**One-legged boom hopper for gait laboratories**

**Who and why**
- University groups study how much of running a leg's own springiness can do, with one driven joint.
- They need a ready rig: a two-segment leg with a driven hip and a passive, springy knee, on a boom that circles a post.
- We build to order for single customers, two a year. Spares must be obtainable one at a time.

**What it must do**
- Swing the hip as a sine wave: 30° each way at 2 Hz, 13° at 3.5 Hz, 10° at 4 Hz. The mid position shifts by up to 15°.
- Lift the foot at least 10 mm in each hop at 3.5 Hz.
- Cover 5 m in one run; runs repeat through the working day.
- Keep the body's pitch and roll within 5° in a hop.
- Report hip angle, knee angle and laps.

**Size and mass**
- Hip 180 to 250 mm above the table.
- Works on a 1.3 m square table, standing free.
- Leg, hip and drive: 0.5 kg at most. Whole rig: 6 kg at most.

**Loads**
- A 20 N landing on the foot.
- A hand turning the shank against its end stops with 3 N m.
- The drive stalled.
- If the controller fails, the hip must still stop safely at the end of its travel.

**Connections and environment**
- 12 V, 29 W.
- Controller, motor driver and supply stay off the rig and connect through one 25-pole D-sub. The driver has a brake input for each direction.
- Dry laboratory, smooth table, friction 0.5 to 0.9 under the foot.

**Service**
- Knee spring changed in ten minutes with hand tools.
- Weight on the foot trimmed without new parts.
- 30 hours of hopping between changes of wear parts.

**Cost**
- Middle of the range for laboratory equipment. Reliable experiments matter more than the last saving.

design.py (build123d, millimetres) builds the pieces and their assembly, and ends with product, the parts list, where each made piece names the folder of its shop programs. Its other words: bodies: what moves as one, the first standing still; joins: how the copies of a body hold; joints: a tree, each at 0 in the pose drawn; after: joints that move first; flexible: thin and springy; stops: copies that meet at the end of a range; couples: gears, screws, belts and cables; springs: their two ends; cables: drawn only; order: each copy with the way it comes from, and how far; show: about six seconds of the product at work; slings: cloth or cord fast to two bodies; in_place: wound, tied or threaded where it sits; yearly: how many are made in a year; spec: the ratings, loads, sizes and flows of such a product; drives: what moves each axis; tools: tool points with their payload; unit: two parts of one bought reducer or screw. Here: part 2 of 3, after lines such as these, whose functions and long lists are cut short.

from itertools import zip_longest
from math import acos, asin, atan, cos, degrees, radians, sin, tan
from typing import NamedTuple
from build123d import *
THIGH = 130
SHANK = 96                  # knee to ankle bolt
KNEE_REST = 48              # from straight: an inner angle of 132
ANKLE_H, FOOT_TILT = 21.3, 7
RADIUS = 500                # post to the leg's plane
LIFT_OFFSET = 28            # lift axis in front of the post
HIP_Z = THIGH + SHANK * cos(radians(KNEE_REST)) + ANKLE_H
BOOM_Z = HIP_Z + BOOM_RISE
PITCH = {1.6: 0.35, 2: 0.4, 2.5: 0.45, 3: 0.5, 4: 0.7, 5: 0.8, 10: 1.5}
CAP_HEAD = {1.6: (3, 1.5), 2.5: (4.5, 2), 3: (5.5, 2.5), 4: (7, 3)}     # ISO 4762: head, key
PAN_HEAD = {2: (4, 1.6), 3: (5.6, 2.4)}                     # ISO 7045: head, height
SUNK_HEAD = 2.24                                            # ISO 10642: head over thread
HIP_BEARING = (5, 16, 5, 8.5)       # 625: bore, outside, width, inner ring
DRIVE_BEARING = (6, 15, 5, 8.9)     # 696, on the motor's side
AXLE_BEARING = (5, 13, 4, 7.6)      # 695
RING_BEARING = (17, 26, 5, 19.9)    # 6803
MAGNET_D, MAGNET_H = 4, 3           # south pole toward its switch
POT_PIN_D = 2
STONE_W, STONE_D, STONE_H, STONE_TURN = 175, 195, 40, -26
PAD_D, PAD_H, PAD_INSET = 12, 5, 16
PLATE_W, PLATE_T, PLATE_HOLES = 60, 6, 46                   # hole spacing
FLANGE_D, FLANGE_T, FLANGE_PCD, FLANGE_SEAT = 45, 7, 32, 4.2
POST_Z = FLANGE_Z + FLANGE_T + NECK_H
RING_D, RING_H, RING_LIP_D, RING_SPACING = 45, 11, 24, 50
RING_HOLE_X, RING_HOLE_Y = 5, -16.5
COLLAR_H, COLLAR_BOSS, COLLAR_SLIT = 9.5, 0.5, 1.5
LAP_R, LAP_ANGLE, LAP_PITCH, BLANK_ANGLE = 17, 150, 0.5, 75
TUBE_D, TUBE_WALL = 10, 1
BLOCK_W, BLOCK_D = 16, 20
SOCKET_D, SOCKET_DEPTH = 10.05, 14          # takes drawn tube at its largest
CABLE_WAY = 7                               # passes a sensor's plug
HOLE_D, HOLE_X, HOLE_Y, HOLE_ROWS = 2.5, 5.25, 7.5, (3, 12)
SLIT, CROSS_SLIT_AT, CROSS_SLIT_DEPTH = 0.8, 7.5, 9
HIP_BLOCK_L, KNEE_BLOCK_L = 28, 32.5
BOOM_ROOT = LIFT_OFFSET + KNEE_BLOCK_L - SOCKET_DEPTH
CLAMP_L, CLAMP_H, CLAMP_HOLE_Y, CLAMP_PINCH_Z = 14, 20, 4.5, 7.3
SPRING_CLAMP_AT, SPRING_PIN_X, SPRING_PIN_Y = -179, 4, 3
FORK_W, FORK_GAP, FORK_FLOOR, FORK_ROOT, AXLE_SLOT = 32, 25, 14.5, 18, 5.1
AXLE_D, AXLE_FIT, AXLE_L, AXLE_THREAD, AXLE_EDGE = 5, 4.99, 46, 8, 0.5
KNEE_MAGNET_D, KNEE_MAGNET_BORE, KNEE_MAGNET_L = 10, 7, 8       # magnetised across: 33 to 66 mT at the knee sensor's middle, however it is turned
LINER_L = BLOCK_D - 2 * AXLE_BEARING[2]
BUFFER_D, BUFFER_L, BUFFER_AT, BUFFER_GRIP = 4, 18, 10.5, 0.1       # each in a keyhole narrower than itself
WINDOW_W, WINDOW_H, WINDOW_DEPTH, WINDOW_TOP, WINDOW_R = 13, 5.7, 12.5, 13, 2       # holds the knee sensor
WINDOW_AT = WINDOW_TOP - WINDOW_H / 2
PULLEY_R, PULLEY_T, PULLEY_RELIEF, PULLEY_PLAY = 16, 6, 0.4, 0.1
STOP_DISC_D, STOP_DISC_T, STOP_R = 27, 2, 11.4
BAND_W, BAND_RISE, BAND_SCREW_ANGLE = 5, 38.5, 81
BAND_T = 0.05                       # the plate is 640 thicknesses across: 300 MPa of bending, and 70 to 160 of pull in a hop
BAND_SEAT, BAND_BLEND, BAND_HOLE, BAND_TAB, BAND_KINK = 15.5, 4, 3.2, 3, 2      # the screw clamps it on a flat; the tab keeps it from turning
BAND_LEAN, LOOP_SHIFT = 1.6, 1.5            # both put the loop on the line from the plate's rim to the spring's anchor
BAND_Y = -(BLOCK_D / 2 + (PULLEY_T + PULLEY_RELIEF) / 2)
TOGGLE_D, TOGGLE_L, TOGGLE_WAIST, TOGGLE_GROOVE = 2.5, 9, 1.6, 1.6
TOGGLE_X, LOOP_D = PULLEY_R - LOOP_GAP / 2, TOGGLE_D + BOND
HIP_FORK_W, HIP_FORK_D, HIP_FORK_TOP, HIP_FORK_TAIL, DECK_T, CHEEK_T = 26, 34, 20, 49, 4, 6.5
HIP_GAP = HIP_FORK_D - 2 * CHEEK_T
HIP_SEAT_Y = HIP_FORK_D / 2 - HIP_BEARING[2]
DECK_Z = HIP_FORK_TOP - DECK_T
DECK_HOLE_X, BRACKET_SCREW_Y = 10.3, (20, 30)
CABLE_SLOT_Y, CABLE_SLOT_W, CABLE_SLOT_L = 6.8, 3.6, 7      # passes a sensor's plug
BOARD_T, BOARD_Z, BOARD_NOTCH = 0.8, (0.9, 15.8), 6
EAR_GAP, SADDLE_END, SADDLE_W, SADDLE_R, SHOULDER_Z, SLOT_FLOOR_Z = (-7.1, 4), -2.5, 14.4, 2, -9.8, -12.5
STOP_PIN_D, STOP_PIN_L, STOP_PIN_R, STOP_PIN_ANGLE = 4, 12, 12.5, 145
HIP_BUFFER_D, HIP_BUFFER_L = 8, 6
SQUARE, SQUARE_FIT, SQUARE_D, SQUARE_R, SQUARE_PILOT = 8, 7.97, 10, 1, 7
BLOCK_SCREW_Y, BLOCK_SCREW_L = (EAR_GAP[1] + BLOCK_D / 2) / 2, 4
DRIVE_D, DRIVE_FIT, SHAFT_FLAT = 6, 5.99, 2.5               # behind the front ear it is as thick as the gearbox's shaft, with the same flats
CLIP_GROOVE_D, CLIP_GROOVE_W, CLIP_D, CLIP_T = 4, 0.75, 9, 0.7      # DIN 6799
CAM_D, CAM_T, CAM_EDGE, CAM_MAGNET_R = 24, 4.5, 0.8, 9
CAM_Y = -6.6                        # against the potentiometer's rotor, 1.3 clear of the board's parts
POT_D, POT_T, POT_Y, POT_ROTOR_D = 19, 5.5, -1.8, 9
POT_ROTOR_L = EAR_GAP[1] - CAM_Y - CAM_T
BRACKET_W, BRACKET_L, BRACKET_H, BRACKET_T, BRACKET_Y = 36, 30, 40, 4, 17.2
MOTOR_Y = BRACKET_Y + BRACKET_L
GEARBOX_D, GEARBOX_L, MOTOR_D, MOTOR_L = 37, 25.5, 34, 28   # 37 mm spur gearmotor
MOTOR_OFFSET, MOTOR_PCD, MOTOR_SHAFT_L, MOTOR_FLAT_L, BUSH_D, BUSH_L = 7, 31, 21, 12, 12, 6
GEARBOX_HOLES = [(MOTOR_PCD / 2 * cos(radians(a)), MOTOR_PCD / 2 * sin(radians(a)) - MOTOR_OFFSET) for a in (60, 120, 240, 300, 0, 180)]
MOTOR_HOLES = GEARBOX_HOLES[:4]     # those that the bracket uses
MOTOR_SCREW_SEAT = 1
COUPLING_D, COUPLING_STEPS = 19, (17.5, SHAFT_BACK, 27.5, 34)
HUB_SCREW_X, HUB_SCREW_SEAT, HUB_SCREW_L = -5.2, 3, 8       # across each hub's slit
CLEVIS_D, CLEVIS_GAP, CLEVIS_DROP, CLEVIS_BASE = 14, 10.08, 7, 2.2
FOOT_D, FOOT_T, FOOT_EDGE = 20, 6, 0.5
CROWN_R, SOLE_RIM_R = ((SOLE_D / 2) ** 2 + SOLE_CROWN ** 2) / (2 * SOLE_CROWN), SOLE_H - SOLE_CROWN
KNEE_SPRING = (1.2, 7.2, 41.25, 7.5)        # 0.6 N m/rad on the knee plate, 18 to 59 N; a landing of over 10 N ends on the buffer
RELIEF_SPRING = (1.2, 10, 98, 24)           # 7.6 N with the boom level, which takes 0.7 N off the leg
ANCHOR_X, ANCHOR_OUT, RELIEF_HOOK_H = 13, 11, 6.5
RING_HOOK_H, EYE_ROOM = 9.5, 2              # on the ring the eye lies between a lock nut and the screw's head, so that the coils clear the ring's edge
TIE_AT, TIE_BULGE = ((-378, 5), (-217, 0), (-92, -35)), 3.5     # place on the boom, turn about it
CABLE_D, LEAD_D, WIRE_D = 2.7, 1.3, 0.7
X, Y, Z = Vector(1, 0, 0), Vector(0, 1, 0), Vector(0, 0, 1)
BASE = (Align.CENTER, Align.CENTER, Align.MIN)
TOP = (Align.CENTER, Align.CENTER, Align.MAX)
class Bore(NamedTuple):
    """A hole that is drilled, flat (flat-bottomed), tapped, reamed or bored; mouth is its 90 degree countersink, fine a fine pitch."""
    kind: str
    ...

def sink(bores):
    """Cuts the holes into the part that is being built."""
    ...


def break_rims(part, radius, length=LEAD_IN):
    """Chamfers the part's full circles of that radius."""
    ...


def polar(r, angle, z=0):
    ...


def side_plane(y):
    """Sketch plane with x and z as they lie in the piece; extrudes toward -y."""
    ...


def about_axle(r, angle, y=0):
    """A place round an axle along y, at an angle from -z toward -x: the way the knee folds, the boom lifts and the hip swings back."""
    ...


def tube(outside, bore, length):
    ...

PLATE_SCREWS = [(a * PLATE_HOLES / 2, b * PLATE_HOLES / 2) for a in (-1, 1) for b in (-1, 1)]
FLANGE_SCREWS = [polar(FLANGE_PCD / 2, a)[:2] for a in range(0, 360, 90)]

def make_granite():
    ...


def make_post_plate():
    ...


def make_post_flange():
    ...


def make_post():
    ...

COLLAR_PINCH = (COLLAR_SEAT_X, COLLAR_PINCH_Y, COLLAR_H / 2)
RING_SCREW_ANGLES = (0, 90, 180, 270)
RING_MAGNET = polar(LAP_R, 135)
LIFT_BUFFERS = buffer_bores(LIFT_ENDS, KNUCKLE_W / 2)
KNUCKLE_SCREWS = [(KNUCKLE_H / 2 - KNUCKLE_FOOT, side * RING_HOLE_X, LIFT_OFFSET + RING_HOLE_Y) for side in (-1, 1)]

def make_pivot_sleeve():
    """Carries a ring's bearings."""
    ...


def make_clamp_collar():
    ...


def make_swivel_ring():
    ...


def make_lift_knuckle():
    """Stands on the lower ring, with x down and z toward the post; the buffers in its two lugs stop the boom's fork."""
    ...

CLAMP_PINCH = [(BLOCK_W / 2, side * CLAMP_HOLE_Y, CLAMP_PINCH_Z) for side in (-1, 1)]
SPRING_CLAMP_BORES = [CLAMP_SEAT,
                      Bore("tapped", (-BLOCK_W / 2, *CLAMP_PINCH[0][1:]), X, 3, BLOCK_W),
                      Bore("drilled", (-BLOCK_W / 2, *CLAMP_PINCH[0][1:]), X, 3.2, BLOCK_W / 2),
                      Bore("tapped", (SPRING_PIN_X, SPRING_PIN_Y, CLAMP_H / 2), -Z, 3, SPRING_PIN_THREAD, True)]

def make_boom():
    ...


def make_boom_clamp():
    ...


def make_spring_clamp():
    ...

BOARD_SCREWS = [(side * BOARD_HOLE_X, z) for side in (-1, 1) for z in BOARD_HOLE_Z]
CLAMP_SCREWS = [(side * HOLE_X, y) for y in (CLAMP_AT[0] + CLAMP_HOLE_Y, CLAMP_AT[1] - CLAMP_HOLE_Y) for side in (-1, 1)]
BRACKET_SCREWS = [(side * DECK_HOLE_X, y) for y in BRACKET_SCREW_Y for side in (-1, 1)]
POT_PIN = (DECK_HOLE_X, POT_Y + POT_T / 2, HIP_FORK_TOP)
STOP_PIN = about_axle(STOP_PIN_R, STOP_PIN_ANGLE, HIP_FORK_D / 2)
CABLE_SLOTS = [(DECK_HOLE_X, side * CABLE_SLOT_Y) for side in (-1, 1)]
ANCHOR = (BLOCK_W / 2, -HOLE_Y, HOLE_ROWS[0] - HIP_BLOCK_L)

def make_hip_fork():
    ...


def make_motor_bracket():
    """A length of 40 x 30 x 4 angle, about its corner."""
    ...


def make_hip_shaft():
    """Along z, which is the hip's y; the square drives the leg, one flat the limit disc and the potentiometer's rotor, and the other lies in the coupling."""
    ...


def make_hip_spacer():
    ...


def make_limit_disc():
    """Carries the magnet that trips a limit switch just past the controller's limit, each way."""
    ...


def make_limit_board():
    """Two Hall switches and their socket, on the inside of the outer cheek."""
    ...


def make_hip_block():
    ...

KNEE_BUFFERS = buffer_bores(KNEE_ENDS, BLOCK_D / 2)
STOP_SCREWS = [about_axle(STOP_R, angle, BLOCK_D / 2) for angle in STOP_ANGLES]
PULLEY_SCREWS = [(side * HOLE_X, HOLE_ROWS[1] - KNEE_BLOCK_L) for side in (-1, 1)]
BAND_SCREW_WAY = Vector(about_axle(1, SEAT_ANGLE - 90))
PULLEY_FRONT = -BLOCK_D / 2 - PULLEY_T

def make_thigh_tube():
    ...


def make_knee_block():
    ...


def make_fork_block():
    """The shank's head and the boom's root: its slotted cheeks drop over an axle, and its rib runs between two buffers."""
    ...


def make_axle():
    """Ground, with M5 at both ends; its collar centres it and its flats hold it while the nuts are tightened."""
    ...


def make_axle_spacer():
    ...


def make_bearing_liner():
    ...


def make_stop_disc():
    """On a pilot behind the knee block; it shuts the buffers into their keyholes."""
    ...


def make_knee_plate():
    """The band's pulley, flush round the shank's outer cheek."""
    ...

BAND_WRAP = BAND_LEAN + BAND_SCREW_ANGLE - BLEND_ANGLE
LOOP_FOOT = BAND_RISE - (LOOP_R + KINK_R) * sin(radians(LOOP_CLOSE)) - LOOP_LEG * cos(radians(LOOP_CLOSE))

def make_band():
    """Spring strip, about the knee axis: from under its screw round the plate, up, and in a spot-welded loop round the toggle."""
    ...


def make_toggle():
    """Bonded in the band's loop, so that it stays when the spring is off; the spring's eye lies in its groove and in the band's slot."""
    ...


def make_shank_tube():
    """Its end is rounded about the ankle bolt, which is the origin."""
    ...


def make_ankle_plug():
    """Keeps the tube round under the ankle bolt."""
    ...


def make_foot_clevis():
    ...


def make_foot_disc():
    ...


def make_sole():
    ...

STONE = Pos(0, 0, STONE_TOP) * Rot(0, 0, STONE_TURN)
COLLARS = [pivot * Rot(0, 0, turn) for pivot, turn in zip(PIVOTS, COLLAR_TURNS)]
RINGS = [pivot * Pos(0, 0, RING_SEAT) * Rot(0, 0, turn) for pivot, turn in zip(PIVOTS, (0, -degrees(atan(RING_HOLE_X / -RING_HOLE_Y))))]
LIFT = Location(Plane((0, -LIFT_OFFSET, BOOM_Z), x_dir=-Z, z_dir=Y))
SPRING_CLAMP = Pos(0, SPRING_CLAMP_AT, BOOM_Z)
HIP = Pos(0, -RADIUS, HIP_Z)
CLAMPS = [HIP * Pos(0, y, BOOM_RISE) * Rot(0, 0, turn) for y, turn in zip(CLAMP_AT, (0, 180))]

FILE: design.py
MOTOR = HIP * Pos(0, MOTOR_Y, 0) * Rot(90, 0, 0)
KNEE = HIP * Pos(0, 0, -THIGH)
KNEE_BLOCK = KNEE * Rot(0, 180, 0)
SHIN = KNEE * Rot(0, KNEE_REST, 0)
ANKLE = SHIN * Pos(0, 0, -SHANK)
FOOT = ANKLE * Rot(0, FOOT_TILT - KNEE_REST, 0)
BAND = KNEE * Rot(0, -BAND_LEAN, 0)
TOGGLE = BAND * Pos(TOGGLE_X, BAND_Y + LOOP_SHIFT, BAND_RISE)
TO_FRONT, TO_BACK = Rot(90, 0, 0), Rot(-90, 0, 0)     # turn a piece's z toward -y or +y


def spot(frame, *place):
    return (frame * Pos(*place)).position


def facing(frame, place, way):
    """A screw's or pin's place in a frame, with its head toward way."""
    return frame * Location(Plane(place, z_dir=way))


def between(start, end):
    along = (end - start).normalized()
    return Location(Plane(start, x_dir=X - along * along.X, z_dir=along))


# ================================================================ springs, from the wire of one eye to that of the other
KNEE_EYES = (spot(TOGGLE, 0, 0, -(TOGGLE_WAIST + KNEE_SPRING[0]) / 2), spot(HIP, ANCHOR_X, ANCHOR[1], ANCHOR[2] + (3 + KNEE_SPRING[0]) / 2))
RELIEF_PINS = (spot(RINGS[1], RING_HOLE_X, RING_HOLE_Y, RING_H), spot(SPRING_CLAMP, SPRING_PIN_X, SPRING_PIN_Y, CLAMP_H / 2))
RELIEF_HOOKS = (RELIEF_PINS[0] + Z * RING_HOOK_H, RELIEF_PINS[1] + Z * RELIEF_HOOK_H)
RELIEF_EYES = tuple(hook + Y * side * (3 + RELIEF_SPRING[0]) / 2 for hook, side in zip(RELIEF_HOOKS, (1, -1)))
KNEE_SPRING_L = (KNEE_EYES[1] - KNEE_EYES[0]).length
RELIEF_SPRING_L = (RELIEF_EYES[1] - RELIEF_EYES[0]).length


def tension_spring(wire, outside, coils, length):
    mean = outside - wire
    with BuildPart() as spring:
        with Locations((0, 0, 0.85 * mean)):
            add(tube(outside, mean - wire, length - 1.7 * mean))
        for z, turn in ((mean / 2, 0), (length - mean / 2, 360 * coils % 360)):
            with Locations(Pos(0, 0, z) * Rot(0, 0, turn) * TO_FRONT):
                Torus(mean / 2, wire / 2)
        Cylinder(outside, length, align=BASE, mode=Mode.INTERSECT)
    return spring.part


def make_knee_spring():
    return tension_spring(*KNEE_SPRING[:3], KNEE_SPRING_L)


def make_relief_spring():
    return tension_spring(*RELIEF_SPRING[:3], RELIEF_SPRING_L)


# ================================================================ bought: fasteners and bearings
def hex_socket(key, top, depth):
    with BuildSketch(Plane.XY.offset(top)) as socket:
        RegularPolygon(key / 2, 6, major_radius=False)
    extrude(socket.sketch, -depth, mode=Mode.SUBTRACT)


def shank_of(d, length):
    with BuildPart() as shank:
        Cylinder(d / 2, length, align=TOP)
        chamfer(shank.edges().sort_by(Axis.Z)[0], 0.12 * d)
    return shank.part


def make_cap_screw(d, length):
    head, key = CAP_HEAD[d]
    with BuildPart() as screw:
        Cylinder(head / 2, d, align=BASE)
        chamfer(screw.edges().sort_by(Axis.Z)[-1], 0.08 * d)
        add(shank_of(d, length))
        hex_socket(key, d, 0.55 * d)
    return screw.part


def make_sunk_screw(d, length):
    with BuildPart() as screw:
        Cone(d / 2, SUNK_HEAD * d / 2, (SUNK_HEAD - 1) * d / 2, align=TOP)
        add(shank_of(d, length))
        hex_socket(0.6 * d, 0, 0.44 * d)
    return screw.part


def make_set_screw(d, length):
    with BuildPart() as screw:
        add(shank_of(d, length))
        hex_socket(d / 2, 0, 0.39 * length)
    return screw.part


def make_pan_screw(d, length):
    head, height = PAN_HEAD[d]
    with BuildPart() as screw:
        Cylinder(head / 2, height, align=BASE)
        fillet(screw.edges().sort_by(Axis.Z)[-1], 0.55 * height)
        add(shank_of(d, length))
        with Locations((0, 0, height)):
            for turn in (0, 90):
                Box(d, d / 4, height / 2, rotation=(0, 0, turn), align=TOP, mode=Mode.SUBTRACT)
    return screw.part


def make_slotted_screw():
    """ISO 1207 M2.5 x 10."""
    with BuildPart() as screw:
        Cylinder(2.25, 1.8, align=BASE)
        fillet(screw.edges().sort_by(Axis.Z)[-1], 0.4)
        add(shank_of(2.5, 10))
        with Locations((0, 0, 1.8)):
            Box(5, 0.7, 0.8, align=TOP, mode=Mode.SUBTRACT)
    return screw.part


def lock_nut(d, flats, hex_h, height, flange=0):
    with BuildPart() as nut:
        with BuildSketch():
            RegularPolygon(flats / 2, 6, major_radius=False)
        extrude(amount=hex_h)
        if height > hex_h:
            Cylinder(0.47 * flats, height, align=BASE)
            fillet(nut.edges().sort_by(Axis.Z)[-1], 0.08 * flats)
            with Locations((0, 0, height)):     # the nylon ring lies below the rolled rim
                Cylinder(0.61 * d, 0.08 * d, align=TOP, mode=Mode.SUBTRACT)
        if flange:
            Cylinder(flange / 2, 0.6, align=BASE)
            with Locations((0, 0, 0.6)):
                Cone(flange / 2, flats / 2, 0.9, align=BASE)
        Cylinder(d / 2, height, align=BASE, mode=Mode.SUBTRACT)
    return nut.part


def make_flange_nut():
    return lock_nut(AXLE_D, 8, 4, 6.3, 11.2)


def make_ankle_nut():
    return lock_nut(3, 5.5, 2.4, 4)


def make_eye_nut():
    return make_ankle_nut()


def make_jam_nut():
    return lock_nut(3, 5.5, 1.5, 1.5)


def make_sensor_nut():
    return lock_nut(5, 8, 2.5, 2.5)


def make_e_clip():
    with BuildPart() as clip:
        with BuildSketch():
            Circle(CLIP_D / 2)
            Circle(CLIP_GROOVE_D / 2, mode=Mode.SUBTRACT)
            Polygon((0, 1), (-CLIP_D / 2, 2.8), (-CLIP_D / 2, -2.8), (0, -1), align=None, mode=Mode.SUBTRACT)
        extrude(amount=CLIP_T)
    return clip.part


def make_pin(d, length):
    with BuildPart() as pin:
        Cylinder(d / 2, length, align=BASE)
        break_rims(pin, d / 2, 0.15)
    return pin.part


def make_rubber_foot():
    with BuildPart() as foot:
        Cone(0.42 * PAD_D, PAD_D / 2, PAD_H, align=TOP)
    return foot.part


def make_inner_ring(bearing):
    bore, _, width, inner = bearing
    return tube(inner, bore, width)


def make_outer_ring(bearing):
    """With its shields, which lie a little below the faces and have a groove round their edge."""
    _, outside, width, inner = bearing
    step = (outside - inner) / 14
    with BuildPart() as ring:
        add(tube(outside, inner + 0.2, width))
        for z, align in ((0, BASE), (width, TOP)):
            with Locations((0, 0, z)):
                Cylinder(outside / 2 - 2 * step, 0.5, align=align, mode=Mode.SUBTRACT)
        with Locations((0, 0, 0.2)):
            add(tube(outside - 6 * step, inner + 0.2, width - 0.4))
    return ring.part


# ================================================================ bought: drive
# The motor has neodymium magnets in a flux ring, and a slim armature of 7 g cm2: 0.007 kg m2 at the hip, beside the leg's 0.002.
# With 17.5 mN m/A, 5 ohm and steel gears of 60 %, the hip gets 1.05 N m/A above 0.1 A of idle current: 0.9 N m at 0.95 A, 2.4 at stall, 63 rpm free.
GEAR_RATIO, RATED_TORQUE, STALL_TORQUE, FREE_SPEED = 100, 0.9, 2.4, 377
GEAR_WALL, ARMATURE_SHAFT_D = 2, 3
ARMATURE_D, CORE_L, CORE_AT, WINDING_D, WINDING_L = 18, 10, -10.5, 15, 15
AIR_GAP, POLE_T, POLE_L, POLE_GAP, FLUX_RING_L = 0.5, 3.5, 12, 6, 14
CUT_OUT, CUT_OUT_AT = (4, 10, 4), (10, 0, -23.5)        # the thermal cut-out, on the end cap in one brush's lead
CAN_SEAM_AT, SEAM_W, SEAM_DEPTH = -22.3, 0.6, 0.4       # where the can is rolled in against its end cap
CASE_SCREW_R, CASE_SCREW_D = 15.8, 4                    # three sunk heads in the gearbox's face
MOTOR_AXIS = Pos(0, -MOTOR_OFFSET, 0)
MOTOR_TAGS = [(0, 13), (0, -13)]


def make_gearbox():
    """Origin on the output axis in the mounting face; inside, the idler gears of five spur stages on fixed pins."""
    with BuildPart() as box:
        with Locations(MOTOR_AXIS):
            Cylinder(GEARBOX_D / 2, GEARBOX_L, align=TOP)
            break_rims(box, GEARBOX_D / 2, 0.4)
            with Locations((0, 0, -5)):
                Cylinder(GEARBOX_D / 2 - GEAR_WALL, GEARBOX_L - 5 - GEAR_WALL, align=TOP, mode=Mode.SUBTRACT)
            for stage, angle in enumerate((200, 270, 340, 200)):
                with Locations(polar(9, angle, -5)):
                    Cylinder(1, GEARBOX_L - 5, align=TOP)
                with Locations(polar(9, angle, 3 + 3.2 * stage - GEARBOX_L)):
                    Cylinder(5.6, 1.6, align=BASE)
                    Cylinder(2.2, 3.1, align=BASE)
            with Locations((0, 0, -GEARBOX_L)):
                Cylinder(2.7, GEAR_WALL, align=BASE, mode=Mode.SUBTRACT)
            with PolarLocations(CASE_SCREW_R, 3, 30):
                Cylinder(CASE_SCREW_D / 2, SEAM_DEPTH, align=TOP, mode=Mode.SUBTRACT)
                for turn in (0, 90):
                    Box(0.6 * CASE_SCREW_D, SEAM_W, 3 * SEAM_DEPTH, rotation=(0, 0, turn), align=TOP, mode=Mode.SUBTRACT)
        Cylinder(BUSH_D / 2, BUSH_L, align=BASE)
        sink([Bore("flat", (0, 0, BUSH_L), -Z, DRIVE_D + 0.06, BUSH_L + 5), *(Bore("flat", (x, y, 0), -Z, 3, 3.5) for x, y in GEARBOX_HOLES)])
    return box.part


def make_gearbox_output():
    with BuildPart() as output:
        with Locations((0, 0, MOTOR_SHAFT_L)):
            Cylinder(DRIVE_D / 2, MOTOR_SHAFT_L + GEARBOX_L - GEAR_WALL - 0.1, align=TOP)
            with Locations((0, SHAFT_FLAT, 0)):
                Box(DRIVE_D, DRIVE_D, MOTOR_FLAT_L, align=(Align.CENTER, Align.MIN, Align.MAX), mode=Mode.SUBTRACT)
        with Locations((0, 0, -5.1)):
            Cylinder(8.5, 3, align=TOP)     # last gear
        with Locations((0, 0, GEAR_WALL + 0.1 - GEARBOX_L)):
            Cylinder(4.4, 2.4, align=BASE)      # idler on the output's journal
    return output.part


def make_motor_can():
    """Origin in the face that meets the gearbox; flux ring, two magnets and the cut-out inside, two tags on the end cap."""
    with BuildPart() as can:
        Cylinder(MOTOR_D / 2, MOTOR_L - 2, align=TOP)
        fillet(can.edges().sort_by(Axis.Z)[0], 0.8)
        Cylinder(MOTOR_D / 2 - 1, MOTOR_L, align=TOP)
        Cylinder(5, MOTOR_L + 2.5, align=TOP)
        with Locations((0, 0, -1.5)):
            Cylinder(MOTOR_D / 2 - 1.2, MOTOR_L - 4.5, align=TOP, mode=Mode.SUBTRACT)
        with Locations((0, 0, CAN_SEAM_AT)):
            add(tube(MOTOR_D + 1, MOTOR_D - 2 * SEAM_DEPTH, SEAM_W), mode=Mode.SUBTRACT)
        with Locations((0, 0, CORE_AT - FLUX_RING_L / 2)):
            add(tube(MOTOR_D - 2, ARMATURE_D + 2 * (AIR_GAP + POLE_T), FLUX_RING_L))
        with BuildSketch(Plane.XY.offset(CORE_AT)):
            Circle(MOTOR_D / 2 - 2)
            Circle(ARMATURE_D / 2 + AIR_GAP, mode=Mode.SUBTRACT)
            Rectangle(POLE_GAP, MOTOR_D, mode=Mode.SUBTRACT)
        extrude(amount=POLE_L / 2, both=True)
        with Locations(CUT_OUT_AT):
            Box(*CUT_OUT)
        Cylinder(ARMATURE_SHAFT_D / 2 + 0.03, MOTOR_L + 1.5, align=TOP, mode=Mode.SUBTRACT)
        with Locations([(x, y, -MOTOR_L) for x, y in MOTOR_TAGS]):
            Box(2.8, 0.6, 5, align=TOP)
    return can.part


def make_armature():
    """Shaft, pinion, wound core and commutator."""
    with BuildPart() as armature:
        Cylinder(ARMATURE_SHAFT_D / 2, MOTOR_L + 1.4, align=TOP)
        Cylinder(ARMATURE_SHAFT_D / 2, 5, align=BASE)
        for z, d, length in ((5, 5, 4.9), (-1.6, 7, 23.3), (CORE_AT + WINDING_L / 2, WINDING_D, WINDING_L), (CORE_AT + CORE_L / 2, ARMATURE_D, CORE_L)):
            with Locations((0, 0, z)):
                Cylinder(d / 2, length, align=TOP)
    return armature.part


def quarters(d, bore, first):
    """Two opposite sectors of 45 degrees, the first centred on that angle."""
    with BuildSketch() as claws:
        with PolarLocations(0, 2, first):
            Polygon((0, 0), polar(d, -22.5)[:2], polar(d, 22.5)[:2], align=None)
        Circle(d / 2, mode=Mode.INTERSECT)
        Circle(bore / 2, mode=Mode.SUBTRACT)
    return claws.sketch


CLAW_BORE, CLAW_TURN = 7, 45


def flatted(turn):
    """The D bore for a 6 mm shaft, with its flat toward that angle."""
    with BuildSketch() as bore:
        Circle(DRIVE_D / 2)
        with PolarLocations(SHAFT_FLAT, 1, turn):
            Rectangle(DRIVE_D, DRIVE_D, align=(Align.MIN, Align.CENTER), mode=Mode.SUBTRACT)
    return bore.sketch


def coupling_hub(body, claws, first):
    """Along the hip's y; body and claws are (from, to). The slit lies toward -x; the screw across it has its head toward +y, and draws the bore's flat onto the shaft's."""
    d, pinch = COUPLING_D, (HUB_SCREW_X, HUB_SCREW_SEAT, sum(body) / 2)
    with BuildPart() as hub:
        with Locations((0, 0, body[0])):
            Cylinder(d / 2, body[1] - body[0], align=BASE)
        break_rims(hub, d / 2, 0.5)
        extrude(Plane.XY.offset(body[0]) * flatted(-90), body[1] - body[0], mode=Mode.SUBTRACT)
        with Locations((0, 0, body[0])):
            Box(d, SLIT, body[1] - body[0], align=(Align.MAX, Align.CENTER, Align.MIN), mode=Mode.SUBTRACT)
        extrude(Plane.XY.offset(claws[0]) * quarters(d - 1, CLAW_BORE, first), claws[1] - claws[0])
        sink([Bore("flat", pinch, Y, 4.7, d), Bore("flat", pinch, -Y, 2.7, HUB_SCREW_SEAT), Bore("flat", pinch, -Y, 2.5, d)])
    return hub.part


def make_shaft_hub():
    a, b, c, _ = COUPLING_STEPS
    return coupling_hub((a, b), (b, c - 0.5), CLAW_TURN)


def make_motor_hub():
    _, b, c, d = COUPLING_STEPS
    return coupling_hub((c, d), (b + 0.5, c), CLAW_TURN + 90)


def make_spider():
    _, b, c, _ = COUPLING_STEPS
    with BuildPart() as spider:
        for first in (CLAW_TURN - 45, CLAW_TURN + 45):
            extrude(Plane.XY.offset(b) * quarters(COUPLING_D - 1, 1, first), c - b)
        with Locations((0, 0, b)):
            Cylinder(CLAW_BORE / 2, c - b, align=BASE)
            Cylinder(DRIVE_D / 2 + 0.1, c - b, align=BASE, mode=Mode.SUBTRACT)
    return spider.part


# ================================================================ bought: sensors, plugs and ties
POT_ARM_Z = (5, 10)


def make_hip_pot():
    """Hollow-shaft potentiometer in the hip's frame; a pin from the deck holds its arm."""
    with BuildPart() as pot:
        with BuildSketch(side_plane(POT_Y + POT_T)):
            Circle(POT_D / 2)
            with Locations((0, POT_ARM_Z[0])):
                Rectangle(DECK_HOLE_X + 2.2, POT_ARM_Z[1] - POT_ARM_Z[0], align=Align.MIN)
            Circle(POT_ROTOR_D / 2 + 0.05, mode=Mode.SUBTRACT)
        extrude(amount=POT_T)
        sink([Bore("flat", (*POT_PIN[:2], POT_ARM_Z[1]), -Z, POT_PIN_D + 0.05, 4)])
    return pot.part


def make_pot_rotor():
    with BuildPart() as rotor:
        with Locations(side_plane(EAR_GAP[1])):
            Cylinder(POT_ROTOR_D / 2, POT_ROTOR_L, align=BASE)
        extrude(side_plane(EAR_GAP[1]) * flatted(180), POT_ROTOR_L, mode=Mode.SUBTRACT)
    return rotor.part


TROUGH_W, TROUGH_DEPTH, TROUGH_END = 3, 2, 2


def make_knee_sensor():
    """Potted side-shaft Hall angle sensor that fills the knee block's window, its chip over the ring magnet; its wires lie in a trough as it slides in."""
    with BuildPart() as sensor:
        with BuildSketch(Plane.YZ.offset(BLOCK_W / 2 - WINDOW_DEPTH)):
            RectangleRounded(WINDOW_W - 0.4, WINDOW_H - 0.1, WINDOW_R)
        extrude(amount=WINDOW_DEPTH - 0.5)
        with Locations((TROUGH_END, 0, WINDOW_H / 2)):
            Box(WINDOW_DEPTH, TROUGH_W, TROUGH_DEPTH, align=(Align.MAX, Align.CENTER, Align.MAX), mode=Mode.SUBTRACT)
    return sensor.part


def make_knee_magnet():
    return tube(KNEE_MAGNET_D, KNEE_MAGNET_BORE, KNEE_MAGNET_L)


LAP_SENSOR_L = 12


def make_lap_sensor():
    """M5 x 0.5 Hall switch that counts the laps."""
    return shank_of(5, LAP_SENSOR_L)


def make_motor_plug():
    with BuildPart() as plug:
        Box(11, 5, 8)
        with Locations((0, 0, 4)):
            with GridLocations(2.54, 1, 4, 1):
                Box(1.8, 2.6, 2, align=TOP, mode=Mode.SUBTRACT)
    return plug.part


SENSOR_PLUG_L = 12


def make_sensor_plug():
    """Parts a sensor's lead from the boom's cable."""
    with BuildPart() as plug:
        Box(5, 2.8, SENSOR_PLUG_L)
    return plug.part


def make_controller_plug():
    """25-pole D-sub in its hood."""
    with BuildPart() as plug:
        with BuildSketch():
            Polygon((0, 9), (0, -9), (18, -27), (40, -27), (40, 27), (18, 27), align=None)
        extrude(amount=8, both=True)
        fillet(plug.edges().filter_by(Axis.Z), 2)
        with BuildSketch(Plane.YZ.offset(40)):
            Trapezoid(39, 8.4, 80)
        extrude(amount=6)
    return plug.part


KNEE_GROMMET_L = 5


def make_deck_grommet():
    with BuildPart() as grommet:
        with BuildSketch():
            SlotOverall(CABLE_SLOT_L + 0.1, CABLE_SLOT_W + 0.1, rotation=90)
        extrude(amount=DECK_T)
        Cylinder(CABLE_SLOT_W / 2, 2 * DECK_T, align=BASE)
        Cylinder(CABLE_D / 2, 2 * DECK_T, align=BASE, mode=Mode.SUBTRACT)
    return grommet.part


def make_hip_buffer():
    return tube(HIP_BUFFER_D, STOP_PIN_D - BUFFER_GRIP, HIP_BUFFER_L)


def make_knee_grommet():
    return tube(CABLE_WAY + 0.2, CABLE_D, KNEE_GROMMET_L)


def cable_tie(bore, bulge):
    with BuildPart() as tie:
        with BuildSketch():
            with Locations((bulge / 2, 0)):
                SlotOverall(bore + bulge + 1.6, bore + 1.6)
            with Locations((-bore / 2, 0)):
                Rectangle(3.5, 4, align=(Align.MAX, Align.CENTER))
            with Locations((bulge / 2, 0)):
                SlotOverall(bore + bulge, bore, mode=Mode.SUBTRACT)
        extrude(amount=1.25, both=True)
    return tie.part


def make_boom_tie():
    return cable_tie(TUBE_D, TIE_BULGE)


def make_bundle_tie():
    return cable_tie(7.5, 0.5)


TIES = [Pos(0, y, BOOM_Z) * Rot(0, -turn, 0) * TO_FRONT for y, turn in TIE_AT]
MOTOR_PLUG = Pos(2, -205, 224) * Rot(0, 0, 20)
BUNDLE_TIE = Pos(57, 25, 191) * Rot(15, -12, 60)
SENSOR_PLUGS = [Pos(place) * TO_BACK for place in ((8, -180, 222.5), (12.5, -166, 220), (7.5, -152, 217.5))]       # knee, limit board, potentiometer
CONTROLLER_PLUG = Pos(15, 172, 8) * Rot(0, 0, 170)
HUB_SCREW_Y = (sum(COUPLING_STEPS[:2]) / 2, sum(COUPLING_STEPS[2:]) / 2)
CLIP = HIP * Pos(0, -HIP_FORK_D / 2, 0) * TO_FRONT * Rot(0, 0, -25)
AXLES = [LIFT, SHIN]
BUFFERS = [facing(frame, bore.at, -Y) for frame, bores in ((LIFT, LIFT_BUFFERS), (KNEE_BLOCK, KNEE_BUFFERS)) for bore in bores]
BEARING_AT = (-BLOCK_D / 2, LINER_L / 2)
SOCKETS = [(LIFT, KNEE_BLOCK_L), (HIP, HIP_BLOCK_L), (KNEE_BLOCK, KNEE_BLOCK_L), (SHIN, KNEE_BLOCK_L)]

if __name__ == "__main__":
    assembly = Compound(children=[
        STONE * make_granite(),  # Granite-1
        *[STONE * Pos(a * (STONE_W / 2 - PAD_INSET), b * (STONE_D / 2 - PAD_INSET), -STONE_H) * make_rubber_foot() for a in (-1, 1) for b in (-1, 1)],  # Rubber foot
        STONE * make_post_plate(),  # Post plate-1
        *[STONE * Pos(x, y, PLATE_T) * make_sunk_screw(5, 16) for x, y in PLATE_SCREWS],  # Plate screw
        STONE * Pos(0, 0, PLATE_T) * make_post_flange(),  # Post flange-1
        *[STONE * Pos(x, y, PLATE_T + FLANGE_T - FLANGE_SEAT) * make_cap_screw(4, 8) for x, y in FLANGE_SCREWS],  # Flange screw
        Pos(0, 0, POST_Z) * make_post(),  # Post-1
        *[collar * make_pivot_sleeve() for collar in COLLARS],  # Pivot sleeve
        *[collar * make_clamp_collar() for collar in COLLARS],  # Clamp collar
        *[facing(collar, COLLAR_PINCH, X) * make_cap_screw(4, 14) for collar in COLLARS],  # Collar screw
        COLLARS[0] * Pos(polar(LAP_R, LAP_ANGLE, COLLAR_H - LAP_SENSOR_L)) * Rot(180, 0, 0) * make_lap_sensor(),  # Lap sensor-1
        facing(COLLARS[0], polar(LAP_R, LAP_ANGLE), -Z) * make_sensor_nut(),  # Sensor nut-1
        facing(COLLARS[0], polar(LAP_R, BLANK_ANGLE), -Z) * make_pan_screw(3, 6),  # Blanking screw-1
        *[ring * Pos(0, 0, k * RING_BEARING[2]) * make_inner_ring(RING_BEARING) for ring in RINGS for k in (0, 1)],  # Swivel bearing inner
        *[ring * Pos(0, 0, k * RING_BEARING[2]) * make_outer_ring(RING_BEARING) for ring in RINGS for k in (0, 1)],  # Swivel bearing outer
        *[ring * make_swivel_ring() for ring in RINGS],  # Swivel ring
        facing(RINGS[0], (RING_BEARING[1] / 2 + 12, 0, RING_H / 2), X) * make_cap_screw(4, 12),  # Ring screw-1
        *[facing(ring, polar(RING_BEARING[1] / 2 + 6, a, RING_H / 2), polar(1, a)) * make_set_screw(4, 6) for ring in RINGS for a in RING_SCREW_ANGLES[1:]],  # Ring set screw
        RINGS[0] * Pos(RING_MAGNET) * make_pin(MAGNET_D, MAGNET_H),  # Magnet-1
        LIFT * make_lift_knuckle(),  # Lift knuckle-1
        *[facing(LIFT, at, -X) * make_cap_screw(3, 12) for at in KNUCKLE_SCREWS],  # Knuckle screw
        *[place * make_pin(BUFFER_D, BUFFER_L) for place in BUFFERS],  # Buffer
        *[axle * Pos(0, -LINER_L / 2, 0) * TO_BACK * make_bearing_liner() for axle in AXLES],  # Bearing liner
        *[axle * Pos(0, y, 0) * TO_BACK * make_outer_ring(AXLE_BEARING) for axle in AXLES for y in BEARING_AT],  # Axle bearing outer
        *[axle * Pos(0, y, 0) * TO_BACK * make_inner_ring(AXLE_BEARING) for axle in AXLES for y in BEARING_AT],  # Axle bearing inner
        *[axle * Pos(0, y, 0) * TO_BACK * make_axle_spacer() for axle in AXLES for y in (-FORK_GAP / 2, BLOCK_D / 2)],  # Axle spacer
        *[axle * TO_BACK * make_axle() for axle in AXLES],  # Axle
        *[facing(axle, (0, side * FORK_W / 2, 0), Y * side) * make_flange_nut() for axle in AXLES for side in (-1, 1)],  # Flange nut
        *[frame * make_fork_block() for frame in (LIFT, SHIN)],  # Fork block
        *[facing(frame, (BLOCK_W / 2, HOLE_Y, HOLE_ROWS[0] - length), X) * make_cap_screw(3, 16) for frame, length in SOCKETS],  # Pinch screw
        Pos(0, -BOOM_ROOT, BOOM_Z) * TO_FRONT * make_boom(),  # Boom-1
        SPRING_CLAMP * make_spring_clamp(),  # Spring clamp-1
        facing(SPRING_CLAMP, SPRING_CLAMP_BORES[1].at, -X) * make_cap_screw(3, 16),  # Pinch screw-5
        Pos(RELIEF_HOOKS[0] + Z * EYE_ROOM / 2) * make_cap_screw(3, 16),  # Long spring pin-1
        Pos(RELIEF_HOOKS[1] + Z * EYE_ROOM / 2) * make_cap_screw(3, 12),  # Spring pin-1
        *[Pos(pin) * make_jam_nut() for pin in RELIEF_PINS],  # Jam nut
        facing(Pos(RELIEF_HOOKS[0]), (0, 0, -EYE_ROOM / 2), -Z) * make_eye_nut(),  # Eye lock nut-1
        between(*RELIEF_EYES) * make_relief_spring(),  # Relief spring-1
        *[clamp * make_boom_clamp() for clamp in CLAMPS],  # Boom clamp
        *[facing(clamp, CLAMP_PINCH[0], X) * make_cap_screw(3, 16) for clamp in CLAMPS],  # Pinch screw
        HIP * make_hip_fork(),  # Hip fork-1

        *[facing(HIP, (x, y, DECK_Z), -Z) * make_sunk_screw(2.5, 8) for x, y in CLAMP_SCREWS],  # Sunk screw
        HIP * Pos(0, -HIP_FORK_D / 2, 0) * TO_BACK * make_outer_ring(HIP_BEARING),  # Hip bearing outer-1
        HIP * Pos(0, -HIP_FORK_D / 2, 0) * TO_BACK * make_inner_ring(HIP_BEARING),  # Hip bearing inner-1
        HIP * Pos(0, HIP_SEAT_Y, 0) * TO_BACK * make_outer_ring(DRIVE_BEARING),  # Drive bearing outer-1
        HIP * Pos(0, HIP_SEAT_Y, 0) * TO_BACK * make_inner_ring(DRIVE_BEARING),  # Drive bearing inner-1
        HIP * Pos(0, -HIP_SEAT_Y, 0) * TO_BACK * make_hip_spacer(),  # Hip spacer-1
        facing(HIP, STOP_PIN, -Y) * make_pin(STOP_PIN_D, STOP_PIN_L),  # Stop pin-1
        facing(HIP, Vector(STOP_PIN) - Y * CHEEK_T, -Y) * make_hip_buffer(),  # Hip buffer-1
        HIP * Location(Plane((0, -HIP_GAP / 2, 0), x_dir=-X, z_dir=Y)) * make_limit_board(),  # Limit board-1
        *[facing(HIP, (x, BOARD_T - HIP_GAP / 2, z), Y) * make_cap_screw(1.6, 8) for x, z in BOARD_SCREWS],  # Board screw
        HIP * make_hip_pot(),  # Hip pot-1
        HIP * make_pot_rotor(),  # Pot rotor-1
        facing(HIP, POT_PIN, -Z) * make_pin(POT_PIN_D, 12),  # Pot pin-1
        HIP * Pos(0, MOTOR_Y, DECK_Z) * Rot(180, 0, 0) * make_motor_bracket(),  # Motor bracket-1
        *[HIP * Pos(x, y, HIP_FORK_TOP) * make_pan_screw(2, 8) for x, y in BRACKET_SCREWS],  # Bracket screw
        MOTOR * make_gearbox(),  # Gearbox-1
        MOTOR * make_gearbox_output(),  # Gearbox output-1
        MOTOR * MOTOR_AXIS * Pos(0, 0, -GEARBOX_L) * make_motor_can(),  # Motor can-1
        MOTOR * MOTOR_AXIS * Pos(0, 0, -GEARBOX_L) * make_armature(),  # Armature-1
        *[MOTOR * Pos(x, y, BRACKET_T - MOTOR_SCREW_SEAT) * make_cap_screw(3, 6) for x, y in MOTOR_HOLES],  # Motor screw
        HIP * TO_BACK * make_shaft_hub(),  # Shaft hub-1
        HIP * TO_BACK * make_spider(),  # Spider-1
        HIP * TO_BACK * make_motor_hub(),  # Motor hub-1
        *[facing(HIP, (HUB_SCREW_X, y, -HUB_SCREW_SEAT), -Z) * make_cap_screw(2.5, HUB_SCREW_L) for y in HUB_SCREW_Y],  # Hub screw
        HIP * TO_BACK * make_hip_shaft(),  # Hip shaft-1
        CLIP * make_e_clip(),  # E-clip-1
        HIP * Pos(0, CAM_Y + CAM_T, 0) * TO_FRONT * make_limit_disc(),  # Limit disc-1
        HIP * Pos(0, CAM_Y + MAGNET_H, CAM_MAGNET_R) * TO_FRONT * make_pin(MAGNET_D, MAGNET_H),  # Magnet-2
        facing(HIP, (-SHAFT_FLAT - 8, CAM_Y + CAM_T / 2, 0), -X) * make_set_screw(2.5, 8),  # Disc screw-1
        HIP * make_hip_block(),  # Hip block-1
        facing(HIP, (-SQUARE_FIT / 2 - BLOCK_SCREW_L, BLOCK_SCREW_Y, 0), -X) * make_set_screw(3, BLOCK_SCREW_L),  # Block screw-1
        facing(HIP, Vector(ANCHOR) + X * ANCHOR_OUT, X) * make_cap_screw(3, 20),  # Anchor screw-1
        facing(HIP, ANCHOR, X) * make_jam_nut(),  # Jam nut-3
        KNEE * Pos(0, 0, KNEE_BLOCK_L - SOCKET_DEPTH) * Rot(0, 0, -90) * make_thigh_tube(),  # Thigh tube-1
        KNEE_BLOCK * make_knee_block(),  # Knee block-1
        KNEE * Pos(0, 0.2, WINDOW_AT) * make_knee_sensor(),  # Knee sensor-1
        facing(KNEE, (0, 0.4 - WINDOW_W / 2 - 3, WINDOW_AT), -Y) * make_set_screw(2.5, 3),  # Sensor screw-1
        SHIN * Pos(0, -KNEE_MAGNET_L / 2, 0) * TO_BACK * make_knee_magnet(),  # Knee magnet-1
        KNEE * Pos(0, BLOCK_D / 2 + STOP_DISC_T, 0) * TO_FRONT * make_stop_disc(),  # Stop disc-1
        facing(KNEE, Vector(STOP_SCREWS[0]) + Y * STOP_DISC_T, Y) * make_cap_screw(2.5, 3),  # Stop screw-1
        facing(KNEE, Vector(STOP_SCREWS[1]) + Y * STOP_DISC_T, Y) * make_cap_screw(2.5, 5),  # Fixing screw-1
        KNEE * Pos(0, 0, KNEE_BLOCK_L - SOCKET_DEPTH - KNEE_GROMMET_L) * make_knee_grommet(),  # Knee grommet-1
        *[HIP * Pos(x, y, DECK_Z) * make_deck_grommet() for x, y in CABLE_SLOTS],  # Deck grommet
        SHIN * make_knee_plate(),  # Knee plate-1
        *[SHIN * Pos(x, PULLEY_FRONT, z) * TO_FRONT * Rot(0, 0, turn) * make_slotted_screw() for (x, z), turn in zip(PULLEY_SCREWS, (-10, 90))],  # Slotted screw
        BAND * Pos(0, BAND_Y, 0) * TO_FRONT * make_band(),  # Band-1
        facing(SHIN, BAND_SCREW_WAY * (BAND_SEAT + BAND_T) + Y * BAND_Y, BAND_SCREW_WAY) * make_cap_screw(3, 5),  # Band screw-1
        TOGGLE * TO_FRONT * make_toggle(),  # Toggle-1
        between(*KNEE_EYES) * make_knee_spring(),  # Knee spring-1
        ANKLE * make_shank_tube(),  # Shank tube-1
        ANKLE * make_ankle_plug(),  # Ankle plug-1
        FOOT * make_foot_clevis(),  # Foot clevis-1
        facing(FOOT, (0, CLEVIS_D / 2, 0), Y) * make_cap_screw(3, 18),  # Ankle bolt-1
        facing(FOOT, (0, -CLEVIS_D / 2, 0), -Y) * make_ankle_nut(),  # Ankle nut-1
        FOOT * Pos(0, 0, CLEVIS_BASE - CLEVIS_DROP) * make_sunk_screw(2.5, 8),  # Sunk screw-5
        FOOT * Pos(0, 0, -CLEVIS_DROP - FOOT_T) * make_foot_disc(),  # Foot disc-1
        FOOT * Pos(0, 0, -ANKLE_H) * make_sole(),  # Sole-1
        *[tie * make_boom_tie() for tie in TIES],  # Boom tie
        BUNDLE_TIE * make_bundle_tie(),  # Bundle tie-1
        MOTOR_PLUG * make_motor_plug(),  # Motor plug-1
        *[plug * make_sensor_plug() for plug in SENSOR_PLUGS],  # Sensor plug
        CONTROLLER_PLUG * make_controller_plug(),  # Controller plug-1
    ])

ALUMINIUM = {"material": "aluminium 6061-T6", "finish": "aluminium"}
STAINLESS = {"material": "stainless steel 303", "finish": "stainless steel"}
BLACK, BRIGHT = {"finish": "blackened steel"}, {"finish": "stainless steel"}
GEARMOTOR = "37 mm steel spur gearbox 100:1 (1 N m, 3 N m peak) with 12 V neodymium DC motor and thermal cut-out, 63 rpm, 0.9 N m, 2.4 N m and 2.4 A at stall"
COUPLING = "jaw coupling 19 x 16.5 with clamp hubs, 6 mm D bores, spider 64 Shore D, 2 N m, 4 N m peak"
POT = "hollow-shaft potentiometer 10k, 6 mm D bore"


def made(look, *names):
    return {name: {"folder": name.lower().replace(" ", "_"), **look} for name in names}


def thread(male, d, start, end, fine=0):
    return {"male": male, "d": d, "pitch": fine or PITCH[d], "from": list(start), "to": list(end)}


def copies(name, *numbers):
    return [f"{name}-{n}" for n in numbers]


def put(names, way=None, travel=20):
    names = [names] if isinstance(names, str) else names
    return {"put": names} if way is None else {"put": names, "from": list(way), "travel": travel}


def bearing(name, n):
    return [f"{name} bearing outer-{n}", f"{name} bearing inner-{n}"]


def way_of(frame, direction):
    return spot(frame, *direction) - frame.position


def pivot_steps(n):
    """A ring on its two bearings, the sleeve through them, and the collar below."""
    ring, collar = RINGS[n - 1], COLLARS[n - 1]
    return [put(f"Swivel ring-{n}"), put(bearing("Swivel", 2 * n), -Z), put(bearing("Swivel", 2 * n - 1), -Z),
            *(put(f"Ring set screw-{3 * n - 2 + k}", way_of(ring, polar(1, a))) for k, a in enumerate(RING_SCREW_ANGLES[1:])),
            *([put("Ring screw-1", X), put("Magnet-1", -Z)] if n == 1 else []),
            put(f"Pivot sleeve-{n}", Z, 30), put(f"Clamp collar-{n}", -Z)]


def axle_steps(n, axle):
    """The lift's or the knee's bearings, liner and axle go in from the front, up to the lip; the buffers from the back."""
    back = way_of(AXLES[n - 1], Y)
    return [put(copies("Buffer", 2 * n - 1, 2 * n), back, 25), put(bearing("Axle", 2 * n), -back, 30), put(f"Bearing liner-{n}", -back, 25), put(axle, -back, 50),
            put(bearing("Axle", 2 * n - 1), -back), put(f"Axle spacer-{2 * n - 1}", -back), put(f"Axle spacer-{2 * n}", back)]


def anchor_steps(screw, n, way, *seats):
    """A spring's screw goes in with its jam nut run up on it, after any nut that seats the eye."""
    return [{"group": f"anchor {n}", "steps": [put(screw), *(put(nut, -way) for nut in (*seats, f"Jam nut-{n}"))]}, put(f"@anchor {n}", way)]


DOWN_SHIN = way_of(SHIN, -Z)
UP_FOOT = way_of(FOOT, Z)


# ================================================================ cables
def run(body, frame, *places):
    return [(body, spot(frame, *place)) for place in places]


def cable(d, finish, *runs):
    """A cable through its runs' points; at each it heads from the point before to the one after."""
    points = [point for points in runs for point in points]
    ahead = [(points[min(k + 1, len(points) - 1)][1] - place).normalized() if k < len(points) - 1 else Vector() for k, (_, place) in enumerate(points)]
    return {"d": d, "finish": finish, "through": [[body, list(place), list((ahead[k] + ahead[k - 1]).normalized())] for k, (body, place) in enumerate(points)]}


def tied(n, angle, d=CABLE_D):
    """On the boom under its nth tie, at that angle from the tie's bulge."""
    return run("boom", TIES[n], *(polar((TUBE_D + d) / 2 + 0.05, angle, z) for z in (4, -4)))


def bundled(r, angle):
    return run("swivel", BUNDLE_TIE, *(polar(r, angle, z) for z in (6, -6)))


def coiled(r, offset, start=0):
    """The spare turns behind the granite, which the boom draws on as it winds the bundle round the post."""
    return run("stand", COIL, *((r * cos(radians(a)), offset + COIL_PITCH * a / 360, -r * sin(radians(a))) for a in range(start, 360 * LAPS + 91, 45)))


def at_plug(n, end):
    """Straight into a sensor's plug from the hopper's side (-1), or out of it toward the post (1)."""
    return run("boom", SENSOR_PLUGS[n], *((0, 0, end * (SENSOR_PLUG_L / 2 + z)) for z in (0, 4)[::end]))


def plugged(n):
    return run("stand", CONTROLLER_PLUG, *((x, 3 * (n % 3) - 3, 3 * (n // 3) - 3) for x in (-14, 0)))


def pole(n, side):
    return run("boom", MOTOR_PLUG, *((2.54 * (n - 1.5), 0, side * z) for z in (9, 3)[::side]))


WORLD = Location()
LAPS = 2        # of one run; each winds 165 mm of the bundle round the post and its collars
COIL, COIL_R, COIL_PITCH = Pos(70, 134, 28) * Rot(0, 0, 10), 26, 9
SLACK_LOOP = [(19, -24, 264), (26, 2, 280), (13, 24, 294), (-7, 27, 300), (-25, 17, 297), (-31, -4, 292), (-28, -38, 289), (-16, -60, 293), (-3, -68, 292.5),
              (9, -65, 287), (19, -56, 272)]


def slack(dx, dy, dz):
    """Once round the post and over the relief spring: it turns with the boom, and the bundle hangs from it, clear behind the boom."""
    return run("swivel", Pos(dx, dy, dz), *SLACK_LOOP)


BLACK_CABLE = "black rubber"
KNEE_LEAD = cable(
    CABLE_D, BLACK_CABLE,
    run("thigh", HIP, (0, 0, WINDOW_TOP + 1 - THIGH), (0, 0, -100), (0, 0, -54), (-1.5, 0, -43), (-6, 0, -36), (-13.5, 0, -25)),
    run("boom", HIP, (-20, 1, -12), (-25, 3, 1), (-28.5, 6, 13), (-29, 14, 26), (-22, 32, 36), (-11, 54, 39), (0, 70, 38), (2, 100, 37)),
    tied(0, 28), run("boom", WORLD, (3, -323, 252), (2, -270, 256)), tied(1, 28), run("boom", WORLD, (12, -203, 233)), at_plug(0, -1))
KNEE_CABLE = cable(
    CABLE_D, BLACK_CABLE,
    at_plug(0, 1), run("boom", WORLD, (8, -148, 224), (8, -122, 233)), tied(2, 28),
    run("swivel", WORLD, (13, -62, 247), (18, -44, 255)), slack(0, 0, 0),
    run("swivel", WORLD, (29, -40, 253), (43, -16, 232), (55, 8, 211)), bundled(2.2, 0),
    run("stand", WORLD, (77, 66, 140), (92, 96, 107), (98, 123, 70)), coiled(COIL_R, 0), plugged(0))
LIMIT_LEAD = cable(
    CABLE_D, BLACK_CABLE,
    run("boom", HIP, (*CABLE_SLOTS[0], DECK_Z - 1), (*CABLE_SLOTS[0], 25), (10.3, -4, 32), (10, 3, 39), (9, 14, 46), (9, 26, 47), (9, 41, 45),
        (8, 58, 44), (7, 77, 40), (7, 95, 35)),
    tied(0, 0), run("boom", WORLD, (6, -323, 249), (6, -270, 252)), tied(1, 0), run("boom", WORLD, (14, -204, 231), (13, -189, 221)), at_plug(1, -1))
LIMIT_CABLE = cable(
    CABLE_D, BLACK_CABLE,
    at_plug(1, 1), run("boom", WORLD, (12, -142, 222), (10, -122, 231)), tied(2, 0),
    run("swivel", WORLD, (13, -62, 243), (26, -40, 250)), slack(1.5, 2, 2)[1:-2],
    run("swivel", WORLD, (16, -52, 290), (29, -28, 272), (43, -6, 247), (56, 13, 219)), bundled(2.2, 120),
    run("stand", WORLD, (74, 68, 140), (88, 96, 107), (92, 122, 76)), coiled(COIL_R, 3), plugged(1))
POT_LEAD = cable(
    CABLE_D, BLACK_CABLE,
    run("boom", HIP, (*CABLE_SLOTS[1], DECK_Z - 1), (*CABLE_SLOTS[1], 24), (10.3, 11, 31), (10.5, 18, 36), (11, 28, 40), (11, 42, 42),
        (11, 57, 40), (10, 73, 36), (8, 93, 31)),
    tied(0, -28), run("boom", WORLD, (7, -335, 242), (7, -295, 243), (7, -260, 244)), tied(1, -28),
    run("boom", WORLD, (11, -205, 229), (9, -187, 217.5)), at_plug(2, -1))
POT_CABLE = cable(
    CABLE_D, BLACK_CABLE,
    at_plug(2, 1), run("boom", WORLD, (6, -122, 227)), tied(2, -28),
    run("swivel", WORLD, (13, -62, 237), (24, -42, 237), (29, -20, 249)), slack(1, 3, -0.5)[1:],
    run("swivel", WORLD, (28, -38, 249), (41, -15, 229), (53, 8, 209)), bundled(2.2, 240),
    run("stand", WORLD, (62, 52, 124), (49, 64, 97), (36, 77, 73), (40, 96, 56), (58, 120, 50), (84, 138, 46)), coiled(COIL_R, 6), plugged(2))
LAP_CABLE = cable(
    2, BLACK_CABLE,
    run("stand", COLLARS[0], *(polar(LAP_R, LAP_ANGLE, COLLAR_H - LAP_SENSOR_L - z) for z in (0, 1.5))),
    run("stand", WORLD, (-22, 13, 206), (-29, 17, 193), (-34, 22, 163), (-33, 29, 126), (-17, 39, 93), (-2, 47, 78), (28, 64, 68), (67, 90, 65), (94, 112, 58), (112, 132, 42),
        (120, 155, 16), (102, 174, 5), (65, 174, 5)), plugged(3))
MOTOR_LEADS = [
    cable(LEAD_D, "brown plastic", run("boom", MOTOR * MOTOR_AXIS, (*MOTOR_TAGS[0], -GEARBOX_L - MOTOR_L - 4)), run("boom", HIP, (2, 108, 14), (4, 110, 22)),
          tied(0, -66, LEAD_D), run("boom", WORLD, (5, -358, 239), (8, -335, 239), (10, -307, 248), (9, -297, 257.5), (9, -287, 250), (9, -256, 246)),
          tied(1, -66, LEAD_D), pole(0, 1)),
    cable(LEAD_D, "#2f6fb0 plastic", run("boom", MOTOR * MOTOR_AXIS, (*MOTOR_TAGS[1], -GEARBOX_L - MOTOR_L - 4)),
          run("boom", HIP, (4, 109, -8), (5, 107, 11), (6, 109, 21)), tied(0, -50, LEAD_D),
          run("boom", WORLD, (5, -366, 236), (5, -323, 234), (5, -282, 235), (5, -245, 239)), tied(1, -50, LEAD_D), pole(1, 1))]
SUPPLY_LEADS = [
    cable(LEAD_D, finish, pole(n, -1), run("boom", WORLD, (0.5 + n, -188, 213 + n), (n - 0.5, -160, 217), (2 * n - 1, -122, 228), (3 + 2 * n, -108, 234 + 2 * n)),
          tied(2, angle, LEAD_D), run("swivel", WORLD, (11, -62, 239.5), (26 + 1.5 * n, -40, 241 - n), (31 + n, -18, 254 - n)), slack(0.5 * n, -4 + 1.3 * n, 2.5)[1:],
          run("swivel", WORLD, (32, -40, 255 + 1.5 * n), (46, -15, 233 + 1.5 * n), (57, 8, 210 + 1.5 * n)),
          bundled(2.9 * (n < 3), 60 + 120 * n), run("stand", WORLD, *way), coiled(COIL_R - CABLE_D, 2 * n, 90), plugged(4 + n))
    for n, (finish, angle, way) in enumerate((
        ("#c8322a plastic", -66, [(59, 46, 116), (66, 58, 96), (78, 72, 86), (102, 99, 89), (139, 129, 86), (160, 150, 50), (146, 156, 14), (108, 146, 5)]),
        ("#2f6fb0 plastic", -50, [(63, 58, 116), (68, 80, 92), (72, 101, 75), (88, 122, 60), (104, 138, 32), (92, 142, 10)]),
        ("#3f8f45 plastic", 50, [(74, 62, 122), (87, 90, 96), (100, 120, 60), (106, 140, 30), (93, 144, 9)]),
        ("brown plastic", 66, [(80, 60, 132), (108, 90, 112), (140, 128, 87), (164, 152, 50), (148, 158, 12), (108, 150, 5)])))]
SLOT_SLEEVE = cable(3.5, BLACK_CABLE, run("thigh", HIP, (0, 0, -54), (-1.5, 0, -43), (-6, 0, -36), (-9, 0, -31.6)))     # on the knee's cable in the tube's slot
PULL_R = PULLEY_R + 1.5 * BAND_T
BAND_PULL = cable(BAND_T, "stainless steel", run("toggle", BAND, (PULL_R, BAND_Y + LOOP_SHIFT, LOOP_FOOT)),
                  run("thigh", BAND, (PULL_R, BAND_Y, 4), *(about_axle(PULL_R, a, BAND_Y) for a in range(-90, -29, 15))),
                  run("shank", BAND, about_axle(PULL_R, BAND_WRAP - 90, BAND_Y)))
WIRES = ("#c8322a plastic", "white plastic", "#3f8f45 plastic", "#2f6fb0 plastic")
KNEE_WIRES = [cable(WIRE_D, finish, run("thigh", KNEE, (TROUGH_END, 0.2 + 0.8 * (n - 1), WINDOW_TOP - 1.4), (0.6, 0.2 + 0.8 * (n - 1), WINDOW_TOP - 1),
              (0, 0.8 * (n - 1), WINDOW_TOP + 1))) for n, finish in enumerate(WIRES[1:])]
POT_WIRES = [cable(WIRE_D, finish, run("boom", HIP, (DECK_HOLE_X + 0.7 * (n - 1), CABLE_SLOT_Y, DECK_Z - 1), (DECK_HOLE_X + n - 1, CABLE_SLOT_Y - 1.3, 13.4),
              (DECK_HOLE_X + n - 1, 3.2, 12), (DECK_HOLE_X + n - 1, 2.8, POT_ARM_Z[1]))) for n, finish in enumerate(WIRES[1:])]       # above the horns' sweep
LIMIT_WIRES = [cable(WIRE_D, finish, run("boom", HIP, (DECK_HOLE_X, 0.5 * n - 0.75 - CABLE_SLOT_Y, 23), (DECK_HOLE_X, 0.5 * n - 0.75 - CABLE_SLOT_Y, DECK_Z),
              (8.6, 0.2 * n - 8.2, 14.4 - 0.8 * n), (5.5, -9, 13.7 - 1.2 * n), (0.6, -9, 13.7 - 1.2 * n))) for n, finish in enumerate(WIRES)]

# Controller, H-bridge (limited to 2.4 A), fuse (3 A) and the latching stop switch in the 12 V line stand off the rig, behind the 25-pole plug.
# 12 V, 2.4 A at stall: plug, red and blue leads, motor plug, brown and blue leads, motor tags, thermal cut-out; the plug's other two cores are spare.
# 5 V, 30 mA from the controller, each through a sensor plug under the boom: hip potentiometer (analogue input) and limit board
# by the two leads through the deck, knee sensor (analogue input) by the lead through the thigh tube.
# Each limit switch works the H-bridge's brake input for its direction, past the controller: the shorted motor brakes the hip from its free speed,
# and the buffer takes what is left, 0.05 J and 1.5 N m at most.
# The lap sensor (counter input) has the cable under the lower collar; the controller ends a run at its second lap.
CABLES = [BAND_PULL, KNEE_LEAD, KNEE_CABLE, LIMIT_LEAD, LIMIT_CABLE, POT_LEAD, POT_CABLE, LAP_CABLE, *MOTOR_LEADS, *SUPPLY_LEADS,
          *KNEE_WIRES, *POT_WIRES, *LIMIT_WIRES, SLOT_SLEEVE]


# ================================================================ hopping
# The hip follows a sine wave of 286 degrees/s, within 2 degrees. With the ground's load, on a sole of 0.5 to 0.9 friction, that asks
# 0.6 to 0.7 N m rms and 1.2 at its peaks of the gearmotor, so it may run without a pause; the foot rises 14 mm or more.
HOP_HZ, HIP_OFFSET, HIP_AMPLITUDE, SLOW_MOTION = 3.5, -10, 13, 3
STANCE_KNEE = (6, 17, 26, 31, 32, 29, 22, 11, 0)        # from landing to take-off
SKID = (3, 1.8, 0.7)                    # how far the sole still has to slide after its landing, in degrees of travel
FLIGHT_LIFT = (1.3, 1.2, 0.5)
FLIGHT_STEP = 0.95                      # travel from one pose to the next
POSES = len(STANCE_KNEE) + len(FLIGHT_LIFT)


def hip_wave(pose):
    """The hip's angle, so many poses after the landing; the leg is furthest forward in the middle of the stance."""
    return HIP_OFFSET - HIP_AMPLITUDE * cos(radians(360 * (pose - len(STANCE_KNEE) // 2) / POSES))


def footing(hip, knee):
    """The lift at which the sole stands on the table, and the travel by which the hip is then ahead of it."""
    leg = Rot(0, hip, 0) * Pos(0, 0, -THIGH) * Rot(0, KNEE_REST + knee, 0) * Pos(0, 0, -SHANK) * Rot(0, FOOT_TILT - KNEE_REST, 0)
    crown = spot(leg, 0, 0, CROWN_R - ANKLE_H)
    return degrees(asin((CROWN_R - crown.Z - HIP_Z) / (RADIUS - LIFT_OFFSET))), degrees(-crown.X / RADIUS)
